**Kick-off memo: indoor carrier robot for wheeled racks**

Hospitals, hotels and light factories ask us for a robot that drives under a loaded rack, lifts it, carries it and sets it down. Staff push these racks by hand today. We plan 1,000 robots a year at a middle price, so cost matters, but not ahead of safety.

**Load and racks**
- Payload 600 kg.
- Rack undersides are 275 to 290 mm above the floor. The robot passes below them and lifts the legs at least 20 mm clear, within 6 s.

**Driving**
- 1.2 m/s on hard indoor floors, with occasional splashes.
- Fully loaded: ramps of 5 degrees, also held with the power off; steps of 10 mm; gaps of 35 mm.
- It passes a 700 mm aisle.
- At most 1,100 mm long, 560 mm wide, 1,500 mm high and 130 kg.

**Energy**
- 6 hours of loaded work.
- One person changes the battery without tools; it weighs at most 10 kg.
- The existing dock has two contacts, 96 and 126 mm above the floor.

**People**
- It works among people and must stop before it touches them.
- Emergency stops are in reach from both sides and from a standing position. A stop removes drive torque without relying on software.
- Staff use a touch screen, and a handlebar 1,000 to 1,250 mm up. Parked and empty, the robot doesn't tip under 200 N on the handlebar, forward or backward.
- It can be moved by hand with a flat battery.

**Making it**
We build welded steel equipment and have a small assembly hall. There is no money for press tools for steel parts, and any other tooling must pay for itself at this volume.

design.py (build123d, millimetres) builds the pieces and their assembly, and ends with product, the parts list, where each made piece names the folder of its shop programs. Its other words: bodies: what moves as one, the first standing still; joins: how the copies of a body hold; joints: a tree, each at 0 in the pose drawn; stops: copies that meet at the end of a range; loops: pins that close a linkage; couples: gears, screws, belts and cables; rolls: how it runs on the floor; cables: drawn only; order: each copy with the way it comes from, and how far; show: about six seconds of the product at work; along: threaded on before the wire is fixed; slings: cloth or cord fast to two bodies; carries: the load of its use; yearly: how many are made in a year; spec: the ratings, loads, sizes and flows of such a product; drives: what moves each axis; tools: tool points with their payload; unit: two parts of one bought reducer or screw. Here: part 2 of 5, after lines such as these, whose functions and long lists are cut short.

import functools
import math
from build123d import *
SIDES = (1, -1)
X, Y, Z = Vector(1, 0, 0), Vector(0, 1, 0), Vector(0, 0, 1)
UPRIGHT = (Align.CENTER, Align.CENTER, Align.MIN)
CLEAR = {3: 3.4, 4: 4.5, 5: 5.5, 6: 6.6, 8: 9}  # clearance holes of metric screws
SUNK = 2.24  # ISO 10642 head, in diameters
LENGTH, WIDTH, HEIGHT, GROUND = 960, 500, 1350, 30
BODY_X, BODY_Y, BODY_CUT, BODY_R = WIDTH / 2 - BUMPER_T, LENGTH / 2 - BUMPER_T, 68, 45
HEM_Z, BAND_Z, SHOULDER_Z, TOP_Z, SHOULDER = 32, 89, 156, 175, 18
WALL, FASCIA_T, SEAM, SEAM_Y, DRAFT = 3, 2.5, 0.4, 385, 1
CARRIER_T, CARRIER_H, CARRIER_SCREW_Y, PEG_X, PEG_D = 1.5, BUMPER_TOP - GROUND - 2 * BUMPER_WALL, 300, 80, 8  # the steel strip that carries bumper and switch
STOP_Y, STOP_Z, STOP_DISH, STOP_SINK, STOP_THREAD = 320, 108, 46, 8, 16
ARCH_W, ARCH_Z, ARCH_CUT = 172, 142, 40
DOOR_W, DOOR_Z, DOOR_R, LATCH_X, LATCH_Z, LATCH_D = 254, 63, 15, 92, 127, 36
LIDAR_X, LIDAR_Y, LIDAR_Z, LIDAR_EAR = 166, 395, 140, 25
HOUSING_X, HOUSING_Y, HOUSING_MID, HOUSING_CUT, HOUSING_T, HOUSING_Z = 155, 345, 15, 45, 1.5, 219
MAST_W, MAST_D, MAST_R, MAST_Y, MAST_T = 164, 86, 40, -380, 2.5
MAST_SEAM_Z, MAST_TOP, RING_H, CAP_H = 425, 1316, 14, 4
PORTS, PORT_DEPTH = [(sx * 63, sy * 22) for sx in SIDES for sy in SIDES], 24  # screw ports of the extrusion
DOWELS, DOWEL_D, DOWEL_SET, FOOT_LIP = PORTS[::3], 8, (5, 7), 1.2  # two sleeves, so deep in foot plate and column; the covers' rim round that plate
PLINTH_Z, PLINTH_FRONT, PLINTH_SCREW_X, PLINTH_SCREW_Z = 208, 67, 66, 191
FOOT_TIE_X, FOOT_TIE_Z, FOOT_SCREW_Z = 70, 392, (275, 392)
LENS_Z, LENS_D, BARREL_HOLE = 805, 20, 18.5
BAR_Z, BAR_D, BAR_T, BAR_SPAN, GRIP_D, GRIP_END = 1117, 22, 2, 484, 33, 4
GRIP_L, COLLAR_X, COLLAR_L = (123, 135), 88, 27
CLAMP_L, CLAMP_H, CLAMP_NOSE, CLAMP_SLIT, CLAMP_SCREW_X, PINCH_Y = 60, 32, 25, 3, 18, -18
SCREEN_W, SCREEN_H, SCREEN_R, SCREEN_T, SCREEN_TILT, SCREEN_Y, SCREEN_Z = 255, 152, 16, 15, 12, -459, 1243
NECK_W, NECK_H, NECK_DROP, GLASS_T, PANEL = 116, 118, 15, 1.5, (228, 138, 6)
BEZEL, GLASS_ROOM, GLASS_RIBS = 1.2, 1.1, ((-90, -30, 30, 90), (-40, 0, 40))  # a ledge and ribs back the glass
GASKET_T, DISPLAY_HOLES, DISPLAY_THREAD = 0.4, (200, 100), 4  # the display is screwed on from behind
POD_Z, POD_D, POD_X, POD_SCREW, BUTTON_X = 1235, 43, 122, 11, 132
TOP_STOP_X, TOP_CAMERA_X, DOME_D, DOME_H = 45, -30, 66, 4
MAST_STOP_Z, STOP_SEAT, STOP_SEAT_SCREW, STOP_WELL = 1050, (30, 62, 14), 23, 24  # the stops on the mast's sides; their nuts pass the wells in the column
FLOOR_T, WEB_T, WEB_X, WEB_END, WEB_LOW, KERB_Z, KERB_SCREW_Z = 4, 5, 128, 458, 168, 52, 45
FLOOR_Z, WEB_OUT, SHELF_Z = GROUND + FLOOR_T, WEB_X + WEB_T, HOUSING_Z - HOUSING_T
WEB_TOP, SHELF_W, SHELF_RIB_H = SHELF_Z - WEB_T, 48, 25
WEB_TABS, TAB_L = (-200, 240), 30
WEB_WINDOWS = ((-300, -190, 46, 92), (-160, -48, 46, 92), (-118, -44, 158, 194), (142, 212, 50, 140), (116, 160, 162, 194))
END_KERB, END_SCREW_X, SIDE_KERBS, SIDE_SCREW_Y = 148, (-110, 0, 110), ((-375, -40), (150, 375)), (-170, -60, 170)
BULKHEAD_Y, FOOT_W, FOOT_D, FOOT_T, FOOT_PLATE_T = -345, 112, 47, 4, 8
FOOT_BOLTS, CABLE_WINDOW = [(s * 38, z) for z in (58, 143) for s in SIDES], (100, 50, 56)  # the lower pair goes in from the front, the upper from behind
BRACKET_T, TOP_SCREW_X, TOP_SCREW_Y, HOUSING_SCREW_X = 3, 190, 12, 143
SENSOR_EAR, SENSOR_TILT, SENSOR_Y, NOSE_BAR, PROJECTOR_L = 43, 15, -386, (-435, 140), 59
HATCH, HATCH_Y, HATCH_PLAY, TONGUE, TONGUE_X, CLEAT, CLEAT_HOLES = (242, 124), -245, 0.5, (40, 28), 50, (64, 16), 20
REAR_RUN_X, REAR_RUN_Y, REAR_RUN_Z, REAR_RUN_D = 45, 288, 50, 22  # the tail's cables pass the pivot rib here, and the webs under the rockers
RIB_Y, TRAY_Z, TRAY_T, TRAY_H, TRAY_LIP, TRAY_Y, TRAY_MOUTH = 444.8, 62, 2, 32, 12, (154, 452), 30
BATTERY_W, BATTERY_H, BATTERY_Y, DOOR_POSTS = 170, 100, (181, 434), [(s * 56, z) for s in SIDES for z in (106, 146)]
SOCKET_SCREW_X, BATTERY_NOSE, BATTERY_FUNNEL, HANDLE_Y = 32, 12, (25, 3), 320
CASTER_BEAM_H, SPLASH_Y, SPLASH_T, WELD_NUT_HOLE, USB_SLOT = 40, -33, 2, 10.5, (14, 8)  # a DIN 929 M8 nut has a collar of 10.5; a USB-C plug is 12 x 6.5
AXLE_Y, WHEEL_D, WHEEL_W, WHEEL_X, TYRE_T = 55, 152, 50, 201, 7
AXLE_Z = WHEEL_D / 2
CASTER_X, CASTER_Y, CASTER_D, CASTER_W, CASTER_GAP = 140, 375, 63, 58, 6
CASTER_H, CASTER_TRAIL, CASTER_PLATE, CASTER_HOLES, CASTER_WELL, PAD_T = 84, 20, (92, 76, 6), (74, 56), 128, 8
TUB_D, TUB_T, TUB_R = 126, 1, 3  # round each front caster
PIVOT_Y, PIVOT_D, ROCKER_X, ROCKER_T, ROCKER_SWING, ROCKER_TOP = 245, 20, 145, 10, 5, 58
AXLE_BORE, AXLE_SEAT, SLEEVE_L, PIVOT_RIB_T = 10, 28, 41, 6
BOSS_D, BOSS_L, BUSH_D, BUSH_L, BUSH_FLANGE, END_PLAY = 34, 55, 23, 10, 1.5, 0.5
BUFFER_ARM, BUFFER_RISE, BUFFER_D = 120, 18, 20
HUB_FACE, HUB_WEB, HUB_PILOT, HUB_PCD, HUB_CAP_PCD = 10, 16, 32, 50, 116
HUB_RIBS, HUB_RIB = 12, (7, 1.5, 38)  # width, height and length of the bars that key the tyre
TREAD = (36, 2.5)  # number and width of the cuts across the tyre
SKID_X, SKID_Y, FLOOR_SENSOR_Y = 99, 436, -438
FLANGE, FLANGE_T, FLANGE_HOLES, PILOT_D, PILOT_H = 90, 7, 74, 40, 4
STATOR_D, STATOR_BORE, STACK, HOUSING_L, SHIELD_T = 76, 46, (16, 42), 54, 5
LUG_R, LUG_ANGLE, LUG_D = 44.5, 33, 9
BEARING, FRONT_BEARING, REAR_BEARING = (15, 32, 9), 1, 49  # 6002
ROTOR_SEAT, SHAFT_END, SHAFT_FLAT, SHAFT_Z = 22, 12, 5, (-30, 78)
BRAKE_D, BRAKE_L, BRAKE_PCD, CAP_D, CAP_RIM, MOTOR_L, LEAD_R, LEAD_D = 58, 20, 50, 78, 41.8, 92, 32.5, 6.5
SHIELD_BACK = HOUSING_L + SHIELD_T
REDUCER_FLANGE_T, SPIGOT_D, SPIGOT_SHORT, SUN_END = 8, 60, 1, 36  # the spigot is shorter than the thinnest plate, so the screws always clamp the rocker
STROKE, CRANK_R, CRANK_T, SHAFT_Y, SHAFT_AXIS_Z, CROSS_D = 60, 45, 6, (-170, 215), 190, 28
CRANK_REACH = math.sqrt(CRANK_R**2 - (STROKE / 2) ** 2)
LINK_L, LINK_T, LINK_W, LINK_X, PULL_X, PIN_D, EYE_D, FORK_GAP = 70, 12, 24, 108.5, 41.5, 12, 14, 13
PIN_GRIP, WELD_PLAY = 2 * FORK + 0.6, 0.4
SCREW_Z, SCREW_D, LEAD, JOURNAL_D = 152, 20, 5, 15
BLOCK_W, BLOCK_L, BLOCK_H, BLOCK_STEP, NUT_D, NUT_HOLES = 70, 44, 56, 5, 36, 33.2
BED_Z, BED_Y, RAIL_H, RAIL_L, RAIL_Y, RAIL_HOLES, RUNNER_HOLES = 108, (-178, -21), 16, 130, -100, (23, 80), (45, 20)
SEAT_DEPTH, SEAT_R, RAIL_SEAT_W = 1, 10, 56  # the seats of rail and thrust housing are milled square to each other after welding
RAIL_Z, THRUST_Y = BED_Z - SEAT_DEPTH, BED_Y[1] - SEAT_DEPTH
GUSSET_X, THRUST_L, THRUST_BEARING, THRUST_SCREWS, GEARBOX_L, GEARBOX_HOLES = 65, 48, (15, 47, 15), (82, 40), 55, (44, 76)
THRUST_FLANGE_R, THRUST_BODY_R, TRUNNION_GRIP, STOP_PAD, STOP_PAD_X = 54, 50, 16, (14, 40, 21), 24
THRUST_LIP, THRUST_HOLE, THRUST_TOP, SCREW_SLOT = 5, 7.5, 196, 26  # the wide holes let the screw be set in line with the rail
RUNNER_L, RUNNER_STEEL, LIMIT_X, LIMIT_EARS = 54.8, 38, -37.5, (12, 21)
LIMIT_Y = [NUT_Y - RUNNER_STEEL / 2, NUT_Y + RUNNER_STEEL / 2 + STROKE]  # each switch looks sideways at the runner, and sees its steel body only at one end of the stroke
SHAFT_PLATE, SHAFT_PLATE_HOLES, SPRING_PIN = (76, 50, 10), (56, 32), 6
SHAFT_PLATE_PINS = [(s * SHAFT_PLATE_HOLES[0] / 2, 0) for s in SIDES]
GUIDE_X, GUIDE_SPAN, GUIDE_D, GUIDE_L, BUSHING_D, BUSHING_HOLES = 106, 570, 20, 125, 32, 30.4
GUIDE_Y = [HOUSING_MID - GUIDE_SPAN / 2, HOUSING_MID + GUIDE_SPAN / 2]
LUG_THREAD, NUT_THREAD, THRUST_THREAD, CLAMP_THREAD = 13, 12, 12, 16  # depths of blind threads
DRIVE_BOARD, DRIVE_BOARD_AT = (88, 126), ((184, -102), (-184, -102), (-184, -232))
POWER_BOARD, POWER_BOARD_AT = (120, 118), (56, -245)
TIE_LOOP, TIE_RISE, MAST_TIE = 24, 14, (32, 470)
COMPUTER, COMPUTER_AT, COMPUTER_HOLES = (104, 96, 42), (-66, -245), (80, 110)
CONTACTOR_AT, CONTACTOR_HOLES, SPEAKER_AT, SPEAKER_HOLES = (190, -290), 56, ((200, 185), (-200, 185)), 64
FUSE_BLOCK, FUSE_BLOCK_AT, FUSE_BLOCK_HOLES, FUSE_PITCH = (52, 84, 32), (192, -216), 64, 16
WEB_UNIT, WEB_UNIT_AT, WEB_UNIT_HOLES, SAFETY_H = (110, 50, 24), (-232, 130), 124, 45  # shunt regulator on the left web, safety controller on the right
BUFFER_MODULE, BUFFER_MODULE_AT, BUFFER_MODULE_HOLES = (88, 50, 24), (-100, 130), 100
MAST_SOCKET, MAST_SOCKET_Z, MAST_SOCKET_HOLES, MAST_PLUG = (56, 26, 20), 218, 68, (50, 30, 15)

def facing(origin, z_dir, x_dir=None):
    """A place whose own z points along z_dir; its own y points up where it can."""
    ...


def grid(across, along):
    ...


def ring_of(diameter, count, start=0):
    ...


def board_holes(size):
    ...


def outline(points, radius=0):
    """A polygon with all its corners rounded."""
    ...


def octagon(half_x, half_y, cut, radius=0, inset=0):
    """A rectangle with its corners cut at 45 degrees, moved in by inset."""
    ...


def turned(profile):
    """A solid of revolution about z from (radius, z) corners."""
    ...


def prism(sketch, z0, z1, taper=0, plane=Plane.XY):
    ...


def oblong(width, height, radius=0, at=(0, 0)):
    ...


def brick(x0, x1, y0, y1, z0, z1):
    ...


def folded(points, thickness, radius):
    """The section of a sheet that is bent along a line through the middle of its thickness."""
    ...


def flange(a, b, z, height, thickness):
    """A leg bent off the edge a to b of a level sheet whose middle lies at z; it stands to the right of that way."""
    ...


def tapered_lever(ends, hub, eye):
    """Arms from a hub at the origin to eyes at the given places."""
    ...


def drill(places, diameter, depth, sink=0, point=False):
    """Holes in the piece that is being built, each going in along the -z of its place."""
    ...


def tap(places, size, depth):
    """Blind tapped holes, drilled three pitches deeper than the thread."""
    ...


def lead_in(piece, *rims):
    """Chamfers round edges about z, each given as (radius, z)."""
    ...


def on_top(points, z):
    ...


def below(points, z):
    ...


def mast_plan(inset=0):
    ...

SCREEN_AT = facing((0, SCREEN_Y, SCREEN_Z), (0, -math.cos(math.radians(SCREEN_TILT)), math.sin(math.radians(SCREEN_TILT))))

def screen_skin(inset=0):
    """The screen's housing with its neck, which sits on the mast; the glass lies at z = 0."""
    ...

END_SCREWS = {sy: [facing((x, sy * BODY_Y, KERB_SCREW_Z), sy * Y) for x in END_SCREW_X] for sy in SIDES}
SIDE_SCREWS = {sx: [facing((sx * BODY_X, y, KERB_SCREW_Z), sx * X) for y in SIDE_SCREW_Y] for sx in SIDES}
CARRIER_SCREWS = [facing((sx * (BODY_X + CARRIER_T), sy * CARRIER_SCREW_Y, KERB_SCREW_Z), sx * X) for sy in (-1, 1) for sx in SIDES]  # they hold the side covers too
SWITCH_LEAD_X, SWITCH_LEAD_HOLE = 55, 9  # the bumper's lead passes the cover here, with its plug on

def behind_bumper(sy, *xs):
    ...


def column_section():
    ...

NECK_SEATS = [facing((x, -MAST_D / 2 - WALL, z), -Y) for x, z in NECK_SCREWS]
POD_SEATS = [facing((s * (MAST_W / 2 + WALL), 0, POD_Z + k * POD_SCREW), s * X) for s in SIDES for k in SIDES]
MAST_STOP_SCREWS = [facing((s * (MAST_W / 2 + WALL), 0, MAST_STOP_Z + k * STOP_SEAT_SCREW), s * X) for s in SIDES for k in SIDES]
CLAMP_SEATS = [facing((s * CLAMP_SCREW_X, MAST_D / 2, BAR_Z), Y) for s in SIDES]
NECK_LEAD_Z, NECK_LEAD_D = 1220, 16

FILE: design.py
COLUMN_HOLES = [  # places on the outside, and diameter
    ([facing((0, -MAST_D / 2, LENS_Z), -Y)], BARREL_HOLE),
    ([facing((0, -MAST_D / 2, NECK_LEAD_Z), -Y)], NECK_LEAD_D),
    ([facing((s * MAST_W / 2, 0, BAR_Z), s * X) for s in SIDES], BAR_D + 0.5),
    ([facing((s * MAST_W / 2, 0, POD_Z), s * X) for s in SIDES], 6),
    ([facing((s * MAST_W / 2, 0, MAST_STOP_Z), s * X) for s in SIDES], STOP_WELL),
    ([seat * Pos(0, 0, -WALL) for seat in NECK_SEATS + POD_SEATS + MAST_STOP_SCREWS], 3.3),
    (CLAMP_SEATS, CLEAR[6]),
]


def make_column():
    with BuildPart() as column:
        add(prism(column_section(), MAST_SEAM_Z, MAST_TOP))
        drill(on_top(PORTS, MAST_TOP) + below(PORTS, MAST_SEAM_Z), 6, PORT_DEPTH)
        drill(below(DOWELS, MAST_SEAM_Z), DOWEL_D, DOWEL_SET[1] + 0.5, point=True)
        for places, diameter in COLUMN_HOLES:
            drill(places, diameter, 3 * MAST_T)
    return column.part


def clamp_section():
    back = MAST_D / 2 - MAST_T
    with BuildSketch() as section:
        add(oblong(back + CLAMP_NOSE, CLAMP_H, 3, at=((back - CLAMP_NOSE) / 2, 0)))
        Circle(BAR_D / 2, mode=Mode.SUBTRACT)
    return section.sketch


PINCH_SEATS = [(s * CLAMP_SCREW_X, PINCH_Y) for s in SIDES]
CLAMP_TAPS = [facing((s * CLAMP_SCREW_X, MAST_D / 2 - MAST_T, 0), Y) for s in SIDES]


def make_bar_clamp():
    """A slit extrusion that grips the handlebar inside the mast."""
    with BuildPart() as clamp:
        add(prism(clamp_section(), -CLAMP_L / 2, CLAMP_L / 2, plane=Plane.YZ))
        add(brick(-CLAMP_L, CLAMP_L, -CLAMP_NOSE, 0, -CLAMP_SLIT / 2, CLAMP_SLIT / 2), mode=Mode.SUBTRACT)
        drill(on_top(PINCH_SEATS, CLAMP_H / 2), CLEAR[6], CLAMP_H / 2)
        drill(on_top(PINCH_SEATS, 0), 6, CLAMP_H / 2)
        tap(CLAMP_TAPS, 6, CLAMP_THREAD)
    return clamp.part


BAR_LEAD_X = (48, COLLAR_X + COLLAR_L / 2)  # the assist switch's lead runs inside the tube


def make_handlebar():
    with BuildPart() as bar:
        with BuildSketch(Plane.YZ):
            Circle(BAR_D / 2)
            Circle(BAR_D / 2 - BAR_T, mode=Mode.SUBTRACT)
        extrude(amount=BAR_SPAN / 2 - GRIP_END, both=True)
        drill(below([(x, 0) for x in BAR_LEAD_X], -BAR_D / 2), 6, BAR_D / 2)
    return bar.part


def grip(length):
    with BuildPart() as sleeve:
        Cylinder(GRIP_D / 2, length, align=UPRIGHT)
        fillet(sleeve.edges().group_by(Axis.Z)[-1], 3)
        Cylinder(BAR_D / 2, length - GRIP_END, align=UPRIGHT, mode=Mode.SUBTRACT)
    return sleeve.part


def make_short_grip():
    return grip(GRIP_L[0])


def make_long_grip():
    return grip(GRIP_L[1])


def on_screen(place):
    """Where a place on the mast lies in the screen's housing."""
    return (SCREEN_AT.inverse() * Pos(0, MAST_Y) * place).position


def glass_rib(length):
    return prism(oblong(length, 1.8), 1 - SCREEN_T, 0, DRAFT)


DISPLAY_BACK = -GLASS_T - PANEL[2]
DISPLAY_SEATS = below(grid(*DISPLAY_HOLES), DISPLAY_BACK - WALL)


def display_well():
    return turned([(0, 0), (3.3, 0), (3.5, SCREEN_T), (0, SCREEN_T)])


def make_screen_housing():
    with BuildPart() as housing:
        add(screen_skin())
        add(screen_skin(WALL), mode=Mode.SUBTRACT)
        with BuildPart():
            add([Pos(x, s * (SCREEN_H / 2 - 4)) * Rot(0, 0, 90) * glass_rib(5) for x in GLASS_RIBS[0] for s in SIDES])
            add([Pos(s * (SCREEN_W / 2 - 6), y) * glass_rib(9) for y in GLASS_RIBS[1] for s in SIDES])
            add(screen_skin(WALL / 2), mode=Mode.INTERSECT)
        add(prism(oblong(SCREEN_W - 2 * BEZEL, SCREEN_H - 2 * BEZEL, SCREEN_R - BEZEL), 0, -GLASS_T - GASKET_T), mode=Mode.SUBTRACT)
        add([place * turned([(0, -WALL), (5.6, -WALL), (5.8, WALL), (0, WALL)]) for place in DISPLAY_SEATS])
        add([place * display_well() for place in DISPLAY_SEATS], mode=Mode.SUBTRACT)
        drill(DISPLAY_SEATS, CLEAR[3], WALL)
        for seat, diameter in [(seat, 5.4) for seat in NECK_SEATS] + [(facing((0, -MAST_D / 2 - WALL, NECK_LEAD_Z), -Y), LENS_D)]:
            drill([Pos(on_screen(seat * Pos(0, 0, -WALL / 2)) + 6 * Z)], diameter, 12)
    return housing.part


def pod_skin(inset=0):
    """Along z from the mast's middle."""
    with BuildPart() as skin:
        lean = 0.5 * (1 if inset else -1)
        add(turned([(0, 60), (POD_D / 2 - inset - 0.5 - abs(lean), 60), (POD_D / 2 - inset, POD_X), (0, POD_X)]))
        add(prism(mast_plan(-inset), -POD_D, POD_D, plane=Plane.ZX), mode=Mode.SUBTRACT)
    return skin.part


def make_button_pod():
    with BuildPart() as pod:
        add(pod_skin())
        add(pod_skin(WALL), mode=Mode.SUBTRACT)
        drill([Pos(0, k * POD_SCREW, MAST_W / 2 + WALL) for k in SIDES], 4.6, 2 * WALL)
        drill([Pos(0, 0, MAST_W / 2 + WALL)], 10, 2 * WALL)
    return pod.part


def make_stop_seat():
    """Carries a stop button on the mast's round side, with the nut in a well of the column; along z from the mast's middle."""
    side, well = MAST_W / 2, STOP_WELL / 2
    with BuildPart() as seat:
        add(prism(oblong(*STOP_SEAT), side - 4, side + WALL, DRAFT))
        add(prism(mast_plan(), -POD_D, POD_D, plane=Plane.ZX), mode=Mode.SUBTRACT)
        add(turned([(0, 0), (well, 0), (well, side), (0, side)]), mode=Mode.SUBTRACT)
        drill([Pos(0, 0, side + WALL)], STOP_THREAD + 0.3, 2 * WALL)
        drill([Pos(0, k * STOP_SEAT_SCREW, side + WALL) for k in SIDES], 4.6, 2 * WALL)
    return seat.part


def make_light_ring():
    with BuildPart() as ring:
        add(prism(mast_plan(), 0, RING_H, DRAFT))
        add(prism(mast_plan(WALL), 0, RING_H, DRAFT), mode=Mode.SUBTRACT)
    return ring.part


def cap_skin(inset=0):
    """From the top of the light ring, with the dome of the top camera."""
    with BuildPart() as skin:
        add(prism(mast_plan(0.3 + inset), 0, CAP_H - inset))
        if not inset:
            chamfer(skin.edges().group_by(Axis.Z)[-1], 2.5)
        r = DOME_D / 2 - inset
        add(Pos(TOP_CAMERA_X, 0, CAP_H - inset) * turned([(0, 0), (r, 0), (r - 8, DOME_H), (0, DOME_H)]))
    return skin.part


def cap_hollow():
    dome = turned([(0, 0), (DOME_D / 2 - 1, 0), (DOME_D / 2 - 9, DOME_H), (0, DOME_H)])
    return [prism(mast_plan(WALL + 2.5), -2.5, CAP_H - WALL, DRAFT), Pos(TOP_CAMERA_X, 0, CAP_H - WALL) * dome]


def make_head_cap():
    with BuildPart() as cap:
        add(cap_skin())
        add(prism(mast_plan(WALL + 0.5), 0, -2.5))  # spigot in the light ring
        add(cap_hollow(), mode=Mode.SUBTRACT)
        add([Pos(x, y) * turned([(0, -RING_H), (6.3, -RING_H), (6.6, CAP_H - 1), (0, CAP_H - 1)]) for x, y in PORTS])
        drill(on_top(PORTS, CAP_H), CLEAR[6], CAP_H + 1, 6 * SUNK)
        add([Pos(x, y) * turned([(0, -RING_H), (3.5, -RING_H), (3.3, 0), (0, 0)]) for x, y in PORTS], mode=Mode.SUBTRACT)
        drill([Pos(TOP_STOP_X, 0, CAP_H)], STOP_THREAD + 0.3, WALL)
        drill([Pos(TOP_CAMERA_X, 0, CAP_H + DOME_H)], BARREL_HOLE, WALL)
    return cap.part


# ================================================================ Welded frame

CASTERS = [(sx * CASTER_X, sy * CASTER_Y) for sy in (-1, 1) for sx in SIDES]  # front pair, then rear pair
DRIVE_STANDOFFS = [(x + u, y + v) for x, y in DRIVE_BOARD_AT for u, v in board_holes(DRIVE_BOARD)]
POWER_STANDOFFS = [(POWER_BOARD_AT[0] + u, POWER_BOARD_AT[1] + v) for u, v in board_holes(POWER_BOARD)]
STANDOFFS = DRIVE_STANDOFFS + POWER_STANDOFFS
COMPUTER_SCREWS = [(COMPUTER_AT[0] + u, COMPUTER_AT[1] + v) for u, v in grid(*COMPUTER_HOLES)]
CONTACTOR_SCREWS = [(CONTACTOR_AT[0] + s * CONTACTOR_HOLES / 2, CONTACTOR_AT[1]) for s in SIDES]
FUSE_BLOCK_SCREWS = [(FUSE_BLOCK_AT[0] + s * FUSE_BLOCK_HOLES / 2, FUSE_BLOCK_AT[1]) for s in SIDES]
WEB_UNIT_SCREWS = [(WEB_UNIT_AT[0] + s * WEB_UNIT_HOLES / 2, WEB_UNIT_AT[1]) for s in SIDES]
BUFFER_MODULE_SCREWS = [(BUFFER_MODULE_AT[0] + s * BUFFER_MODULE_HOLES / 2, BUFFER_MODULE_AT[1]) for s in SIDES]
SPEAKER_SCREWS = [(x, y + s * SPEAKER_HOLES / 2) for x, y in SPEAKER_AT for s in SIDES]
UNIT_SCREWS = CONTACTOR_SCREWS + FUSE_BLOCK_SCREWS + SPEAKER_SCREWS
CLEATS = [(u, HATCH_Y + v) for u, v in grid(2 * TONGUE_X, HATCH[1] + 2 * TONGUE[1] - CLEAT[1])]
HATCH_SCREWS = [(x + s * CLEAT_HOLES / 2, y) for x, y in CLEATS for s in SIDES]
FLOOR_SENSOR_SCREWS = [(x, FLOOR_SENSOR_Y) for x in (-4, 20)]
RAIL_SCREWS = [(u, RAIL_Y + v) for u, v in grid(*RAIL_HOLES)]
SKIDS = [(s * SKID_X, SKID_Y) for s in SIDES]
KERB_X, KERB_Y = BODY_X - WALL - 2 * FLOOR_T, BODY_Y - WALL - 2 * FLOOR_T
DRIVE_BAY = 108


def hatch_outline(play=0):
    with BuildSketch() as sketch:
        add(oblong(HATCH[0] + 2 * play, HATCH[1] + 2 * play, 8 + play, at=(0, HATCH_Y)))
        add([oblong(TONGUE[0] + 2 * play, HATCH[1] + 2 * (TONGUE[1] + play), 5 + play, at=(s * TONGUE_X, HATCH_Y)) for s in SIDES])
    return sketch.sketch


def make_floor_plate():
    """With kerbs bent up for the covers, wells for wheels, motors and casters, and a hatch under the lift's front cranks."""
    middle = GROUND + FLOOR_T / 2
    edges = [((s * END_KERB, s * KERB_Y), (-s * END_KERB, s * KERB_Y)) for s in SIDES]
    edges += [((s * KERB_X, ends[::s][0]), (s * KERB_X, ends[::s][1])) for s in SIDES for ends in SIDE_KERBS]
    with BuildPart() as plate:
        with BuildSketch(Plane.XY.offset(GROUND)):
            add(octagon(KERB_X, KERB_Y, 60))
            with Locations(*CASTERS):
                Circle(CASTER_WELL / 2, mode=Mode.SUBTRACT)
            add(hatch_outline(HATCH_PLAY), mode=Mode.SUBTRACT)
            for s in SIDES:
                add(oblong(300, DRIVE_BAY, 8, at=(s * 198, AXLE_Y)), mode=Mode.SUBTRACT)
                add(oblong(160, ARCH_W, 8, at=(s * 248, AXLE_Y)), mode=Mode.SUBTRACT)
                add([oblong(WEB_T + 0.4, TAB_L + 0.4, at=(s * (WEB_X + WEB_T / 2), y)) for y in WEB_TABS], mode=Mode.SUBTRACT)
            with Locations(*SPEAKER_AT), GridLocations(0, 10, 1, 4):
                SlotOverall(26, 5, mode=Mode.SUBTRACT)
        extrude(amount=FLOOR_T)
        add([flange(a, b, middle, KERB_Z - middle, FLOOR_T) for a, b in edges])
        drill([seat * Pos(0, 0, -WALL) for s in SIDES for seat in END_SCREWS[s] + SIDE_SCREWS[s]], 4, FLOOR_T)
        drill([seat * Pos(0, 0, -CARRIER_T - WALL) for seat in CARRIER_SCREWS], 4, FLOOR_T)
        add([place * prism(oblong(14, 20, 3, at=(0, 5)), -WALL, -WALL - FLOOR_T) for s in SIDES for place in behind_bumper(s, SWITCH_LEAD_X)], mode=Mode.SUBTRACT)
        drill(on_top(DRIVE_STANDOFFS, FLOOR_Z), 4.2, FLOOR_T)
        drill(on_top(UNIT_SCREWS + FLOOR_SENSOR_SCREWS, FLOOR_Z), 4, FLOOR_T)
        drill([Pos(8, FLOOR_SENSOR_Y, FLOOR_Z)], 10, FLOOR_T)
        drill(on_top(SKIDS, FLOOR_Z), WELD_NUT_HOLE, FLOOR_T)
        drill(on_top(RAIL_SCREWS, FLOOR_Z), 12, FLOOR_T)  # a driver reaches the rail's screws through these
    return plate.part


def make_hatch_plate():
    """Lies flush in the floor and carries power board and computer: eight screws out, and both come down on the slack of their leads."""
    with BuildPart() as plate:
        add(prism(hatch_outline(), GROUND, FLOOR_Z))
        drill(on_top(POWER_STANDOFFS, FLOOR_Z), 4.2, FLOOR_T)
        drill(on_top(COMPUTER_SCREWS, FLOOR_Z), 4, FLOOR_T)
        drill(below(HATCH_SCREWS, GROUND), CLEAR[4], FLOOR_T, 4 * SUNK)
    return plate.part


def make_hatch_cleat():
    """Welded on the floor across a tongue of the hatch."""
    with BuildPart() as cleat:
        add(prism(oblong(*CLEAT, 2), 0, FLOOR_T))
        drill(on_top([(s * CLEAT_HOLES / 2, 0) for s in SIDES], FLOOR_T), 4, FLOOR_T)
    return cleat.part


BUFFER_AT = (PIVOT_Y - BUFFER_ARM, AXLE_Z + BUFFER_RISE)

def make_side_web():
    """Drawn flat: x runs aft and y up."""
    front, rear = GUIDE_Y[0] - SHELF_W / 2, GUIDE_Y[1] + SHELF_W / 2
    edge = [(-WEB_END, FLOOR_Z), (WEB_END, FLOOR_Z), (WEB_END, WEB_LOW - 14), (WEB_END - 14, WEB_LOW), (rear, WEB_LOW), (rear, WEB_TOP),
            (front, WEB_TOP), (front, WEB_LOW), (14 - WEB_END, WEB_LOW), (-WEB_END, WEB_LOW - 14)]
    with BuildPart() as web:
        with BuildSketch():
            add(outline(edge))
            add([oblong(TAB_L, 2 * FLOOR_T - 1, at=(y, FLOOR_Z)) for y in WEB_TABS])
            for y, width, top in ((-CASTER_Y, CASTER_WELL + 4, CASTER_H + TUB_T + PAD_T), (CASTER_Y, CASTER_WELL + 4, 124), (AXLE_Y, DRIVE_BAY, 141)):
                add(oblong(width, 2 * top, 10, at=(y, 0)), mode=Mode.SUBTRACT)
            add([oblong(y1 - y0, z1 - z0, 8, at=((y0 + y1) / 2, (z0 + z1) / 2)) for y0, y1, z0, z1 in WEB_WINDOWS], mode=Mode.SUBTRACT)
            with Locations(*[(y, WEB_TOP) for y in SHAFT_Y]):  # the cross shafts drop in from above
                SlotCenterToCenter(2 * (WEB_TOP - SHAFT_AXIS_Z), 33, rotation=90, mode=Mode.SUBTRACT)
        extrude(amount=WEB_T)
        drill([Pos(PIVOT_Y, AXLE_Z, WEB_T)], BOSS_D + WELD_PLAY, WEB_T)
        drill([Pos(REAR_RUN_Y, REAR_RUN_Z, WEB_T)], REAR_RUN_D, WEB_T)
        drill(on_top(WEB_UNIT_SCREWS + BUFFER_MODULE_SCREWS, WEB_T), 4, WEB_T)
        drill([Pos(*BUFFER_AT, WEB_T)], 8.4, WEB_T)
        drill(on_top([(y + u, SHAFT_AXIS_Z + v) for y in SHAFT_Y for u, v in grid(*SHAFT_PLATE_HOLES)], WEB_T), 5, WEB_T)
        drill(on_top([(y + u, SHAFT_AXIS_Z + v) for y in SHAFT_Y for u, v in SHAFT_PLATE_PINS], WEB_T), SPRING_PIN, WEB_T)
    return web.part


def cable_window():
    z, width, height = CABLE_WINDOW
    return oblong(width, height, 8, at=(0, z))


def make_bulkhead():
    """Carries the mast; cut back at the sides for the front casters."""
    y, z = BULKHEAD_Y + WEB_T / 2, WEB_LOW - WEB_T / 2
    with BuildPart() as wall:
        add(prism(folded([(y, FLOOR_Z), (y, z), (y + 36, z)], WEB_T, WEB_T), -WEB_X, WEB_X, plane=Plane.YZ))
        with BuildSketch(Plane.XZ.offset(-BULKHEAD_Y)):
            add([oblong(120, 260, 10, at=(s * 132, 0)) for s in SIDES] + [cable_window()])
            with Locations(*FOOT_BOLTS[:2]):
                Circle(WELD_NUT_HOLE / 2)
            with Locations(*FOOT_BOLTS[2:]):
                Circle(CLEAR[8] / 2)
        extrude(amount=-WEB_T, mode=Mode.SUBTRACT)
    return wall.part


LIMIT_SCREWS = [(LIMIT_X - u, y) for y in LIMIT_Y for u in LIMIT_EARS]
THRUST_SEATS = [facing((u, BED_Y[1] - WEB_T - CRANK_T, SCREW_Z + v), -Y) for u, v in grid(*THRUST_SCREWS)]


def screw_slot():
    """The ball screw drops in from above."""
    with BuildSketch() as slot:
        with Locations((0, THRUST_TOP)):
            SlotCenterToCenter(2 * (THRUST_TOP - SCREW_Z), SCREW_SLOT, rotation=90)
    return slot.sketch


def bed_blank():
    """A step between the webs: its tread carries the rail, its upper wall the screw's thrust."""
    front, rear, z = BED_Y[0] + WEB_T / 2, BED_Y[1] - WEB_T / 2, BED_Z - WEB_T / 2
    with BuildPart() as bed:
        add(prism(folded([(front, FLOOR_Z), (front, z), (rear, z), (rear, THRUST_TOP)], WEB_T, WEB_T), -WEB_X, WEB_X, plane=Plane.YZ))
        with BuildSketch(Plane.XZ.offset(-BED_Y[1])):
            add([oblong(120, 160, 8, at=(s * 154, 211)) for s in SIDES])  # the tie bars pass here
            add(screw_slot())
        extrude(amount=WEB_T, mode=Mode.SUBTRACT)
        add([prism(oblong(92, 92, 8, at=(s * 62, FLOOR_Z)), -BED_Y[0], -BED_Y[0] - WEB_T, plane=Plane.XZ) for s in SIDES], mode=Mode.SUBTRACT)
        drill(THRUST_SEATS, THRUST_HOLE, CRANK_T + WEB_T)
        drill(on_top(RAIL_SCREWS, BED_Z), CLEAR[5], WEB_T)
        drill(on_top(LIMIT_SCREWS, BED_Z), 3, WEB_T)
    return bed.part


RAIL_SEAT_END = RAIL_Y + RAIL_L / 2 + 2


def make_lift_bed():
    length = 2 * RAIL_L
    with BuildPart() as bed:
        add(bed_blank())
        add(prism(oblong(RAIL_SEAT_W, length, SEAT_R, at=(0, RAIL_SEAT_END - length / 2)), RAIL_Z, BED_Z + 1), mode=Mode.SUBTRACT)
        add(prism(oblong(2 * (THRUST_FLANGE_R + 2 + SEAT_R), 2 * SEAT_R, SEAT_R, at=(0, THRUST_Y + SEAT_R)), RAIL_Z, THRUST_TOP), mode=Mode.SUBTRACT)
    return bed.part


def make_gusset():
    with BuildPart() as gusset:
        add(prism(outline([(-8, 0), (0, 8), (0, 84), (-10, 84), (-128, 10), (-128, 0)]), 0, WEB_T))
    return gusset.part


STOP_PADS = [(s * STOP_PAD_X, SCREW_Z) for s in SIDES]


def make_thrust_plate():
    """Doubles the bed's wall between the gussets. The pads in its windows catch the nut block 1 past the top of the stroke, and give 4 at the motor's peak."""
    low, high = RAIL_Z + RAIL_H + 1, THRUST_TOP - 5
    with BuildPart() as plate:
        with BuildSketch():
            add(oblong(2 * GUSSET_X - WELD_PLAY, high - low, at=(0, (low + high) / 2)))
            add(screw_slot(), mode=Mode.SUBTRACT)
            add([oblong(STOP_PAD[0] + 1, STOP_PAD[1] + 1, 2.5, at=at) for at in STOP_PADS], mode=Mode.SUBTRACT)
        extrude(amount=CRANK_T)
        drill(on_top([(u, SCREW_Z + v) for u, v in grid(*THRUST_SCREWS)], CRANK_T), THRUST_HOLE, CRANK_T)
    return plate.part


def make_guide_shelf():
    """Its inner edge is cut back for the lift beams."""
    edge, half = HOUSING_X - 5, SHELF_W / 2
    with BuildPart() as shelf:
        with BuildSketch():
            add(octagon(edge, half, 14))
            add(oblong(150, 30, 8, at=(0, half + 7)), mode=Mode.SUBTRACT)
        extrude(amount=WEB_T)
        drill(on_top([(s * GUIDE_X, 0) for s in SIDES], WEB_T), BUSHING_D + 1, WEB_T)  # each bush finds its rod before it is screwed down through the lift frame
        drill(on_top([(s * GUIDE_X + u, v) for s in SIDES for u, v in grid(BUSHING_HOLES, BUSHING_HOLES)], WEB_T), 5, WEB_T)
        drill(on_top([(s * HOUSING_SCREW_X, 0) for s in SIDES], WEB_T), 4, WEB_T)
    return shelf.part


def make_shelf_rib():
    """Under a guide shelf's outer edge: with it the shelf bears the loaded deck when that is let down on its rest rings."""
    return prism(oblong(2 * WEB_X, SHELF_RIB_H, at=(0, -SHELF_RIB_H / 2)), 0, WEB_T)


def make_caster_pad():
    with BuildPart() as pad:
        add(prism(oblong(CASTER_PLATE[0] + 4, CASTER_PLATE[1] + 2, 8), 0, PAD_T))
        drill(on_top(grid(*CASTER_HOLES), PAD_T), 8, PAD_T)
    return pad.part


def make_caster_tub():
    """Shuts a front caster's well off from the electrics; its roof is clamped between the caster and its pad. Drawn roof down."""
    height = CASTER_H + TUB_T - GROUND
    with BuildPart() as tub:
        with BuildSketch(Plane.XZ):
            add(folded([(0, TUB_T / 2), ((TUB_D - TUB_T) / 2, TUB_T / 2), ((TUB_D - TUB_T) / 2, height)], TUB_T, TUB_R))
        revolve(axis=Axis.Z)
        drill(on_top(grid(*CASTER_HOLES), TUB_T), CLEAR[8], TUB_T)
    return tub.part


def make_caster_beam():
    """Ties the front caster pads and the webs together, so that the pads can't tilt."""
    with BuildPart() as beam:
        with BuildSketch():
            add(oblong(2 * WEB_X, CASTER_BEAM_H, at=(0, CASTER_BEAM_H / 2)))
            add(oblong(140, 28, 10, at=(0, CASTER_BEAM_H)), mode=Mode.SUBTRACT)  # the nose camera's plug goes in here
        extrude(amount=WEB_T)
    return beam.part


def make_pivot_rib():
    """Stands under both axle sleeves and takes their bending across the floor; it carries the battery tray."""
    under, step = AXLE_Z - BOSS_D / 2, WEB_OUT - SLEEVE_L - 1
    half = [(WEB_X, FLOOR_Z), (WEB_X, under), (step, under), (step - 4, TRAY_Z)]
    with BuildPart() as rib:
        add(prism(outline(half + [(-x, z) for x, z in reversed(half)]), 0, PIVOT_RIB_T))
        add([prism(oblong(REAR_RUN_D + 4, 16, 8, at=(s * REAR_RUN_X, FLOOR_Z + TIE_RISE)), 0, PIVOT_RIB_T) for s in SIDES], mode=Mode.SUBTRACT)
    return rib.part


SLEEVE_BORE = [(PIVOT_D / 2 + 0.52, SLEEVE_L), (PIVOT_D / 2 + 0.02, SLEEVE_L - 0.5), (PIVOT_D / 2 + 0.02, SLEEVE_L - AXLE_SEAT), (6, SLEEVE_L - AXLE_SEAT)]


def make_axle_sleeve():
    """Welded in a web, then bored in line with its twin; one screw draws the rocker's axle down onto the floor of its bore."""
    r = BOSS_D / 2
    with BuildPart() as sleeve:
        add(turned([(4, 0), (r - 0.5, 0), (r, 0.5), (r, SLEEVE_L - 0.5), (r - 0.5, SLEEVE_L), *SLEEVE_BORE, (4, SLEEVE_L - AXLE_SEAT - 1.2)]))
    return sleeve.part


def make_splash_wall():
    """Shuts the bay of the drive boards off from what the tyre throws."""
    outside, top = BODY_X - WALL - 1.5, TOP_Z - WALL - 1.5
    with BuildPart() as wall:
        add(prism(outline([(WEB_OUT, FLOOR_Z), (outside, FLOOR_Z), (outside, top - 16), (outside - 16, top), (WEB_OUT, top)]), -SPLASH_T / 2, SPLASH_T / 2))
    return wall.part


def make_cover_bracket():
    reach = TOP_SCREW_X - WEB_OUT
    with BuildPart() as bracket:
        with BuildSketch() as plan:
            add(oblong(reach + 10, 2 * TOP_SCREW_Y + 16, at=(reach / 2 + 5, 0)))
            fillet(plan.vertices().group_by(Axis.X)[-1], 5)
        extrude(amount=-FLOOR_T)
        drill(on_top([(reach, s * TOP_SCREW_Y) for s in SIDES], 0), 4, FLOOR_T)
    return bracket.part


LIDAR_EARS = [(s * LIDAR_EAR, -s * LIDAR_EAR) for s in SIDES]


def make_lidar_shelf():
    near = WEB_OUT - LIDAR_X
    with BuildPart() as shelf:
        add(prism(outline([(near, near), (-near, near), (-near, 0), (0, -near), (near, -near)]), 0, -BRACKET_T))
        drill(on_top(LIDAR_EARS, 0), 3, BRACKET_T)
    return shelf.part


SENSOR_EARS = [(s * SENSOR_EAR, 0) for s in SIDES]


def sensor_bar(length):
    with BuildPart() as bar:
        add(prism(oblong(length, 22), 0, -BRACKET_T))
        drill(on_top(SENSOR_EARS, 0), 3, BRACKET_T)
        add(prism(oblong(*USB_SLOT, 2), 0, -BRACKET_T), mode=Mode.SUBTRACT)
    return bar.part


def make_nose_bar():
    return sensor_bar(2 * WEB_X)


def make_sensor_plate():
    return sensor_bar(FOOT_W - 2 * FOOT_T)


TRAY_X = BATTERY_W / 2 + 0.5 + TRAY_T


def make_cross_rib():
    """Carries the mouth of the battery tray, and is the catch of the door's latches."""
    with BuildPart() as rib:
        with BuildSketch():
            add(oblong(2 * WEB_X, 150 - FLOOR_Z, at=(0, (150 + FLOOR_Z) / 2)))
            add([oblong(2 * TRAY_X + 0.6, 200, 3, at=(0, TRAY_Z + 100)), oblong(2 * LATCH_X + 22, 200, 6, at=(0, 197))], mode=Mode.SUBTRACT)
            add([oblong(56, 32, 6, at=(s * 50, FLOOR_Z)) for s in SIDES], mode=Mode.SUBTRACT)
        extrude(amount=FLOOR_T)
    return rib.part


SOCKET_SCREWS = [(s * SOCKET_SCREW_X, (TRAY_Y[0] + BATTERY_Y[0]) / 2) for s in SIDES]
CLINCH_HOLE = 5.4


def make_battery_tray():
    """Floor and walls catch the battery's tapered nose; the lips begin further in, and run in its grooves."""
    x, low, high = TRAY_X - TRAY_T / 2, TRAY_Z + TRAY_T / 2, TRAY_Z + TRAY_H - TRAY_T / 2
    section = folded([(TRAY_LIP - TRAY_X, high), (-x, high), (-x, low), (x, low), (x, high), (TRAY_X - TRAY_LIP, high)], TRAY_T, TRAY_T)
    with BuildPart() as tray:
        add(prism(section, -TRAY_Y[1], -TRAY_Y[0], plane=Plane.XZ))
        add(brick(-TRAY_X, TRAY_X, TRAY_Y[1] - TRAY_MOUTH, TRAY_Y[1], TRAY_Z + TRAY_H - 3 * TRAY_T, TOP_Z), mode=Mode.SUBTRACT)
        add(prism(oblong(110, 150, 15, at=(0, 340)), TRAY_Z, TRAY_Z + TRAY_T), mode=Mode.SUBTRACT)
        drill(on_top(SOCKET_SCREWS, TRAY_Z + TRAY_T), CLINCH_HOLE, TRAY_T)
    return tray.part


# ---- The mast's foot, about the mast's axis

FOOT_BACK, FOOT_TOP = BULKHEAD_Y - MAST_Y, MAST_SEAM_Z - FOOT_PLATE_T
PLINTH_BAR_H, PLINTH_BAR_Y = 20, WALL + FLOOR_T - PLINTH_FRONT
MAST_SOCKET_EARS = [(s * MAST_SOCKET_HOLES / 2, 0) for s in SIDES]


def make_foot_channel():
    x, y = (FOOT_W - FOOT_T) / 2, FOOT_BACK - FOOT_T / 2
    with BuildPart() as channel:
        add(prism(folded([(-x, PLINTH_BAR_Y), (-x, y), (x, y), (x, PLINTH_BAR_Y)], FOOT_T, FOOT_T), FLOOR_Z, FOOT_TOP))
        with BuildSketch(Plane.YZ):  # only a tongue of each leg reaches the plinth
            add([oblong(120, 400, 5, at=(FOOT_BACK - FOOT_D - 60, PLINTH_SCREW_Z + s * (200 + PLINTH_BAR_H / 2))) for s in SIDES])
        extrude(amount=FOOT_W, both=True, mode=Mode.SUBTRACT)
        add(prism(cable_window(), -FOOT_BACK, FOOT_T - FOOT_BACK, plane=Plane.XZ), mode=Mode.SUBTRACT)
        drill([facing((x, FOOT_BACK, z), Y) for x, z in FOOT_BOLTS[:2]], CLEAR[8], FOOT_T)
        drill([facing((x, FOOT_BACK, z), Y) for x, z in FOOT_BOLTS[2:]], WELD_NUT_HOLE, FOOT_T)
        drill([facing((0, FOOT_BACK, z), Y) for z in FOOT_SCREW_Z] + [facing((x, FOOT_BACK, MAST_SOCKET_Z), Y) for x, _ in MAST_SOCKET_EARS], 4, FOOT_T)
    return channel.part


def make_foot_plate():
    """The column stands on it with the inner part of its wall; two sleeves round the screws locate it."""
    with BuildPart() as plate:
        with BuildSketch():
            add(mast_plan(FOOT_LIP + 0.3))
            add(oblong(102, 32, 4, at=(0, 14)), mode=Mode.SUBTRACT)
        extrude(amount=FOOT_PLATE_T)
        drill(on_top(PORTS, FOOT_PLATE_T), CLEAR[6], FOOT_PLATE_T)
        drill(on_top(DOWELS, FOOT_PLATE_T), DOWEL_D, DOWEL_SET[0], point=True)
    return plate.part


def make_plinth_bar():
    with BuildPart() as bar:
        add(prism(oblong(2 * PLINTH_SCREW_X + 16, PLINTH_BAR_H, 2), 0, FLOOR_T))
        drill(on_top([(s * PLINTH_SCREW_X, 0) for s in SIDES], FLOOR_T), 4, FLOOR_T)
    return bar.part


# ================================================================ Rockers and wheels


def make_rocker_arm():
    """Drawn flat about its pivot: the drive sits ahead, the rear caster's pad under its tail, which is 42 deep where the pad begins."""
    wheel, tail, sole = AXLE_Y - PIVOT_Y, CASTER_Y - PIVOT_Y, CASTER_H + PAD_T - AXLE_Z
    buffer = (-BUFFER_ARM, BUFFER_RISE)
    edge = [(wheel + 32, -23), (wheel + 32, 45), (buffer[0] - 16, ROCKER_TOP), (tail - 35, ROCKER_TOP), (tail + 30, sole + 12), (tail + 30, sole), (tail - 50, sole), (20, -23)]
    with BuildPart() as arm:
        with BuildSketch() as blank:
            add([outline(edge), oblong(FLANGE, FLANGE, 8, at=(wheel, 0))])
            fillet([blank.vertices().sort_by_distance(edge[k])[0] for k in (3, -2)], 30)
            radius, middle = math.hypot(*buffer), math.degrees(math.atan2(buffer[1], buffer[0]))
            swing = ROCKER_SWING - math.degrees(0.9 / radius)  # the buffer has 1 of room at each side, and meets only the ends
            with BuildLine(mode=Mode.PRIVATE) as travel:
                CenterArc((0, 0), radius, middle - swing, 2 * swing)
            SlotArc(travel.wire(), BUFFER_D + 2, mode=Mode.SUBTRACT)
        extrude(amount=ROCKER_T)
        drill([Pos(0, 0, ROCKER_T)], BOSS_D + WELD_PLAY, ROCKER_T)
        drill([Pos(wheel, 0, ROCKER_T)], SPIGOT_D + 0.4, ROCKER_T)
        drill(on_top([(wheel + u, v) for u, v in grid(FLANGE_HOLES, FLANGE_HOLES)], ROCKER_T), CLEAR[6], ROCKER_T)
    return arm.part


BOSS_X = WEB_OUT + END_PLAY + BUSH_FLANGE
AXLE_END = BOSS_X + BOSS_L + BUSH_FLANGE + END_PLAY


def make_rocker_boss():
    with BuildPart() as boss:
        Cylinder(BOSS_D / 2, BOSS_L, align=UPRIGHT)
        Hole(BUSH_D / 2)
        chamfer(boss.edges().filter_by(GeomType.CIRCLE), 0.5)
    return boss.part


AXLE_L = AXLE_END - WEB_OUT + AXLE_SEAT


def make_pivot_axle():
    """Hardened and ground hollow shafting."""
    r = PIVOT_D / 2 - 0.01
    return turned([(AXLE_BORE / 2, 0), (r - 0.5, 0), (r, 0.5), (r, AXLE_L - 0.5), (r - 0.5, AXLE_L), (AXLE_BORE / 2, AXLE_L)])


HUB_R = WHEEL_D / 2 - TYRE_T
HUB_CAP_SCREWS, HUB_SCREWS = ring_of(HUB_CAP_PCD, 4, 45), ring_of(HUB_PCD, 6)


def hub_rim():
    """The rim's outside, drafted from its middle."""
    return [(HUB_R - 0.6, -WHEEL_W / 2), (HUB_R, 0), (HUB_R - 0.6, WHEEL_W / 2)]


def hub_ribs():
    """Bars across the rim, which the tyre closes round: they pass the torque and hold it sideways."""
    width, height, length = HUB_RIB
    with BuildPart() as ribs:
        with BuildSketch():
            with PolarLocations(HUB_R + height - 2, HUB_RIBS):
                Rectangle(4, width)
        extrude(amount=length / 2, both=True, taper=2)
    return ribs.part


def hub_casting(stock=0):
    """A die casting; z points outboard from the middle of the tyre."""
    half, bore, web = WHEEL_W / 2, HUB_PILOT / 2 - stock, HUB_FACE + 1
    with BuildPart() as hub:
        add(turned([(bore, HUB_FACE - stock), (33 - 2 * stock, HUB_FACE - stock), (35, web), (HUB_R - 6.5, web), (HUB_R - 5, web - 1.5), (HUB_R - 3.8, -half), *hub_rim(),
                    (HUB_R - 4.2, half), (HUB_R - 4.8, HUB_WEB + 1.5), (HUB_R - 6.3, HUB_WEB), (bore - stock / 2, HUB_WEB)]))
        add([Pos(x, y) * turned([(0, HUB_WEB - 1), (4.2, HUB_WEB - 1), (3.8, half), (0, half)]) for x, y in HUB_CAP_SCREWS])
        add(hub_ribs())
    return hub.part


def make_wheel_hub():
    with BuildPart() as hub:
        add(hub_casting())
        lead_in(hub, (HUB_PILOT / 2, HUB_FACE))
        drill(on_top(HUB_SCREWS, HUB_WEB), CLEAR[6], HUB_WEB)
        drill(on_top(HUB_CAP_SCREWS, WHEEL_W / 2), 4, WHEEL_W / 2)
    return hub.part


def tread():
    """Cuts that let water out from under the tyre; as drawn, each wheel stands on the land between two."""
    count, width = TREAD
    with BuildSketch() as cuts:
        with PolarLocations(WHEEL_D / 2 + 0.5, count, 180 / count):
            Rectangle(6, width)
    return cuts.sketch


def make_tyre():
    """Polyurethane, moulded on the primed hub, with a slight crown."""
    half, r = WHEEL_W / 2, WHEEL_D / 2
    with BuildPart() as tyre:
        add(turned([*hub_rim(), (r - 3.5, half), (r - 0.5, half - 3), (r, 3), (r, -3), (r - 0.5, 3 - half), (r - 3.5, -half)]))
        add(hub_ribs(), mode=Mode.SUBTRACT)
        add([prism(tread(), s * half, 0, DRAFT) for s in SIDES], mode=Mode.SUBTRACT)
    return tyre.part


def make_hub_cap():
    with BuildPart() as cap:
        with BuildSketch(Plane.XZ):
            with BuildLine():
                Polyline((0, 8.5), (0, 11))
                TangentArc((0, 11), (52, 2.5), tangent=(1, 0))
                Polyline((52, 2.5), (HUB_R - 3, 2.5), (HUB_R - 2, 1.5), (HUB_R - 2, 0), (51.4, 0))
                TangentArc((0, 8.5), (51.4, 0), tangent=(1, 0))
            make_face()
        revolve(axis=Axis.Z)
        drill(on_top(HUB_CAP_SCREWS, 2.5), CLEAR[4], 2.5)
    return cap.part


# ================================================================ The motor

LUGS = ring_of(2 * LUG_R, 4, LUG_ANGLE)
BRAKE_SCREWS = ring_of(BRAKE_PCD, 3, 90)
BEARING_R, BEARING_W = BEARING[1] / 2, BEARING[2]
LEAD_AT = (0, -LEAD_R)


def lugs(z0, z1, radius, taper, places=LUGS):
    with BuildSketch() as sketch:
        with Locations(*places):
            Circle(radius)
    return [prism(face, z0, z1, taper) for face in sketch.faces()]


def housing_casting(stock=0):
    """A die-cast cup with a square flange; stock is left on the faces that are turned."""
    pilot, seat, bore, top = PILOT_D / 2 - 0.02 + stock, BEARING_R - stock, STATOR_D / 2 - stock, FRONT_BEARING + BEARING_W
    with BuildPart() as housing:
        add(turned([(12, -PILOT_H), (pilot, -PILOT_H), (pilot, -stock), (42.8, -stock), (42, HOUSING_L + stock), (bore, HOUSING_L + stock), (bore - 1.4 * stock, STACK[0] + stock),
                    (36.5, STACK[0] + stock), (36.1, 5.5), (34.6, 4), (22.2, 4), (20.8, 5.4), (20.4, top), (seat, top), (seat - stock / 2, FRONT_BEARING + stock), (12.2, FRONT_BEARING + stock)]))
        with BuildPart():
            add(prism(oblong(FLANGE, FLANGE, 8), -stock, FLANGE_T - 1, 2))
            add(lugs(0, HOUSING_L + stock, LUG_D / 2 + 0.4, 0.8))
            Cylinder(40, 3 * HOUSING_L, mode=Mode.SUBTRACT)
        add(lugs(-1, FLANGE_T - 2, 3, 5, ring_of(2 * LUG_R - 5, 4, LUG_ANGLE)), mode=Mode.SUBTRACT)  # cores out the root of each lug
    return housing.part


def make_motor_housing():
    with BuildPart() as housing:
        add(housing_casting())
        lead_in(housing, (PILOT_D / 2 - 0.02, -PILOT_H), (STATOR_D / 2, HOUSING_L), (BEARING_R, FRONT_BEARING + BEARING_W))
        drill(on_top(grid(FLANGE_HOLES, FLANGE_HOLES), FLANGE_T), CLEAR[6], FLANGE_T)
        tap(on_top(LUGS, HOUSING_L), 4, LUG_THREAD)
    return housing.part


def shield_casting(stock=0):
    """Closes the housing, holds the rear bearing and carries the brake."""
    spigot, seat, face, floor = STATOR_D / 2 - 0.02 + stock, BEARING_R - stock, HOUSING_L - stock, REAR_BEARING + BEARING_W + 0.2 - stock
    with BuildPart() as shield:
        add(turned([(12, SHIELD_BACK + 2), (19.6, SHIELD_BACK + 2), (19.7, SHIELD_BACK), (41.8, SHIELD_BACK), (42, face), (spigot, face), (spigot, HOUSING_L - 2.5), (36.2, HOUSING_L - 2.5),
                    (36, HOUSING_L), (21.2, HOUSING_L), (20.2, HOUSING_L - 1), (20, REAR_BEARING), (seat, REAR_BEARING), (seat - stock / 2, floor), (12, floor)]))
        add(lugs(face, SHIELD_BACK, LUG_D / 2, 2))
    return shield.part


def make_motor_shield():
    with BuildPart() as shield:
        add(shield_casting())
        lead_in(shield, (STATOR_D / 2 - 0.02, HOUSING_L - 2.5), (BEARING_R, REAR_BEARING))
        drill(on_top(LUGS, SHIELD_BACK), CLEAR[4], SHIELD_T)
        drill(on_top(BRAKE_SCREWS, SHIELD_BACK), 3, SHIELD_T)
        drill(on_top([LEAD_AT], SHIELD_BACK), LEAD_D, SHIELD_T)
    return shield.part


def motor_cap_skin(inset=0):
    r = CAP_D / 2 - inset
    return turned([(0, SHIELD_BACK), (r, SHIELD_BACK), (r - 0.5, MOTOR_L - 3 - inset / 2), (r - 3.5 + inset / 2, MOTOR_L - inset), (0, MOTOR_L - inset)])


def make_motor_cap():
    """Two screws hold it; the other two clamp the shield metal to metal, and stay in when it comes off."""
    with BuildPart() as cap:
        add(motor_cap_skin())
        Cylinder(CAP_RIM, SHIELD_BACK + 2.5, align=UPRIGHT)
        add(lugs(SHIELD_BACK, SHIELD_BACK + 2.5, LUG_D / 2 - 0.2, 0, LUGS[::2]))
        Box(FLANGE, FLANGE, SHIELD_BACK, align=UPRIGHT, mode=Mode.SUBTRACT)
        add(motor_cap_skin(2), mode=Mode.SUBTRACT)
        drill(on_top(LUGS[::2], SHIELD_BACK + 2.5), CLEAR[4], 2.5)
        drill(on_top(LUGS[1::2], SHIELD_BACK + 2.5), 8, 2.5)
        add(prism(oblong(18, 26, 3, at=(0, -LEAD_R - 1)), MOTOR_L, SHIELD_BACK + 9, 1), mode=Mode.SUBTRACT)  # the leads leave here
    return cap.part


def stepped(steps, lead=0.5):
    """A shaft's profile from (diameter, from, to) steps, with a lead-in on the outer end of each."""
    widest = max(range(len(steps)), key=lambda k: steps[k][0])
    profile = [(0, steps[0][1])]
    for k, (diameter, z0, z1) in enumerate(steps):
        r = diameter / 2
        profile += [(r - lead, z0), (r, z0 + lead)] if k <= widest else [(r, z0)]
        profile += [(r, z1 - lead), (r - lead, z1)] if k >= widest else [(r, z1)]
    return profile + [(0, steps[-1][2])]


ROTOR_SHAFT = stepped([(SHAFT_END - 0.02, SHAFT_Z[0], 0), (BEARING[0] + 0.01, 0, FRONT_BEARING + BEARING_W), (19, FRONT_BEARING + BEARING_W, 12), (25, 12, STACK[0] - 1),
                       (ROTOR_SEAT - 0.04, STACK[0] - 1, STACK[1] + 1), (19, STACK[1] + 1, REAR_BEARING), (BEARING[0] + 0.01, REAR_BEARING, SHIELD_BACK + 2), (SHAFT_END - 0.02, SHIELD_BACK + 2, SHAFT_Z[1])])
SHAFT_FLATS = ((SHAFT_Z[0], -4), (SHIELD_BACK + 4, SHAFT_Z[1]))  # for the reducer's sun and the brake's hub


def make_rotor_shaft():
    with BuildPart() as shaft:
        add(turned(ROTOR_SHAFT))
        add([brick(-SHAFT_END, SHAFT_END, SHAFT_FLAT, SHAFT_END, *flat) for flat in SHAFT_FLATS], mode=Mode.SUBTRACT)
    return shaft.part


# ================================================================ The lift

SHAFT_SHOULDER = WEB_OUT - BUSH_FLANGE - END_PLAY
SHAFT_TIP = WEB_OUT + SHAFT_PLATE[2]
CROSS_SHAFT = stepped([(PIVOT_D - 0.04, -SHAFT_TIP, -SHAFT_SHOULDER), (CROSS_D, -SHAFT_SHOULDER, SHAFT_SHOULDER), (PIVOT_D - 0.04, SHAFT_SHOULDER, SHAFT_TIP)])
LIFT_EYE, TIE_EYE = (CRANK_REACH, -STROKE / 2), (-STROKE / 2, -CRANK_REACH)


def make_cross_shaft():
    return turned(CROSS_SHAFT)


def crank(eyes):
    with BuildPart() as plate:
        add(prism(tapered_lever(eyes, 20, LINK_W / 2 + 1), 0, CRANK_T))
        drill([Pos(0, 0, CRANK_T)], CROSS_D + WELD_PLAY, CRANK_T)
        drill(on_top(eyes, CRANK_T), PIN_D, CRANK_T)
    return plate.part


def make_bell_crank():
    """Two equal arms at a right angle: the deck rises as far as the nut travels."""
    return crank([LIFT_EYE, TIE_EYE])


def make_drive_arm():
    return crank([TIE_EYE])


def make_shaft_plate():
    length, height, thickness = SHAFT_PLATE
    with BuildPart() as plate:
        add(prism(oblong(length, height, 8), 0, thickness))
        drill([Pos(0, 0, thickness)], BUSH_D, thickness)
        drill(on_top(grid(*SHAFT_PLATE_HOLES), thickness), CLEAR[5], thickness)
        drill(on_top(SHAFT_PLATE_PINS, thickness), SPRING_PIN, thickness)
    return plate.part


def link(length, shank):
    with BuildPart() as bar:
        with BuildSketch(Plane.XY.offset(-LINK_T / 2)):
            with Locations((0, 0), (length, 0)):
                Circle(LINK_W / 2 + 1)
            add(shank)
        extrude(amount=LINK_T)
        drill(on_top([(0, 0), (length, 0)], LINK_T / 2), EYE_D, LINK_T)
    return bar.part


def make_link():
    return link(LINK_L, oblong(LINK_L, 18, at=(LINK_L / 2, 0)))

def make_tie_bar():
    """Its neck dips under the front lift link, whose eye stays clear of it until the deck is 3.7 below its lowest position."""
    length = SHAFT_Y[1] - SHAFT_Y[0]
    return link(length, outline([(-4, 8), (-4, -8), (8, -8), (38, -35), (88, -35), (130, -8), (length + 4, -8), (length + 4, 8), (118, 8), (79, -17), (48, -17), (22, 8)], 5))


BLOCK_BASE = RAIL_Z + RAIL_H - SCREW_Z
NUT_SEATS = [facing((u, v, BLOCK_L / 2), Z) for u, v in grid(NUT_HOLES, NUT_HOLES)]
TRUNNIONS = [facing((s * BLOCK_W / 2, 0, 0), s * X) for s in SIDES]
RUNNER_SEATS = [facing((u, BLOCK_BASE + BLOCK_H, v), Y) for u, v in grid(*RUNNER_HOLES)]


def make_nut_block():
    """Holds the ball nut, stands on the rail's runner and pulls the links; z points to the nose."""
    with BuildPart() as block:
        add(brick(-BLOCK_W / 2, BLOCK_W / 2, BLOCK_BASE, BLOCK_BASE + BLOCK_H, -BLOCK_L / 2, BLOCK_L / 2))
        with Locations((0, BLOCK_BASE + BLOCK_H, BLOCK_L / 2)):  # clears the drive arms' hubs while the rest rings give
            Box(BLOCK_W, 2 * BLOCK_STEP, 2 * BLOCK_STEP, mode=Mode.SUBTRACT)
        drill([Pos(0, 0, BLOCK_L / 2)], NUT_D + 0.04, BLOCK_L, NUT_D + 1)
        tap(NUT_SEATS, 5, NUT_THREAD)
        drill(TRUNNIONS, PIN_D, BLOCK_W / 2, PIN_D + 1)
        drill(RUNNER_SEATS, CLEAR[4], BLOCK_H)
    return block.part


THRUST_HOUSING = [(19, 0), (THRUST_FLANGE_R - 0.5, 0), (THRUST_FLANGE_R, 0.5), (THRUST_FLANGE_R, 15.5), (THRUST_FLANGE_R - 0.5, 16), (THRUST_BODY_R, 16), (THRUST_BODY_R, THRUST_L - 0.5),
                  (THRUST_BODY_R - 0.5, THRUST_L), (THRUST_BEARING[1] / 2 + 0.5, THRUST_L), (THRUST_BEARING[1] / 2, THRUST_L - 0.5), (THRUST_BEARING[1] / 2, THRUST_LIP), (19, THRUST_LIP)]
GEARBOX_SEATS, THRUST_TAPS = below(grid(*GEARBOX_HOLES), 0), below(grid(*THRUST_SCREWS), 0)  # a straight driver passes the nut block to all eight


def make_thrust_housing():
    with BuildPart() as housing:
        add(turned(THRUST_HOUSING))
        drill(GEARBOX_SEATS, CLEAR[5], THRUST_L, 5 * SUNK)
        tap(THRUST_TAPS, 6, THRUST_THREAD)
    return housing.part
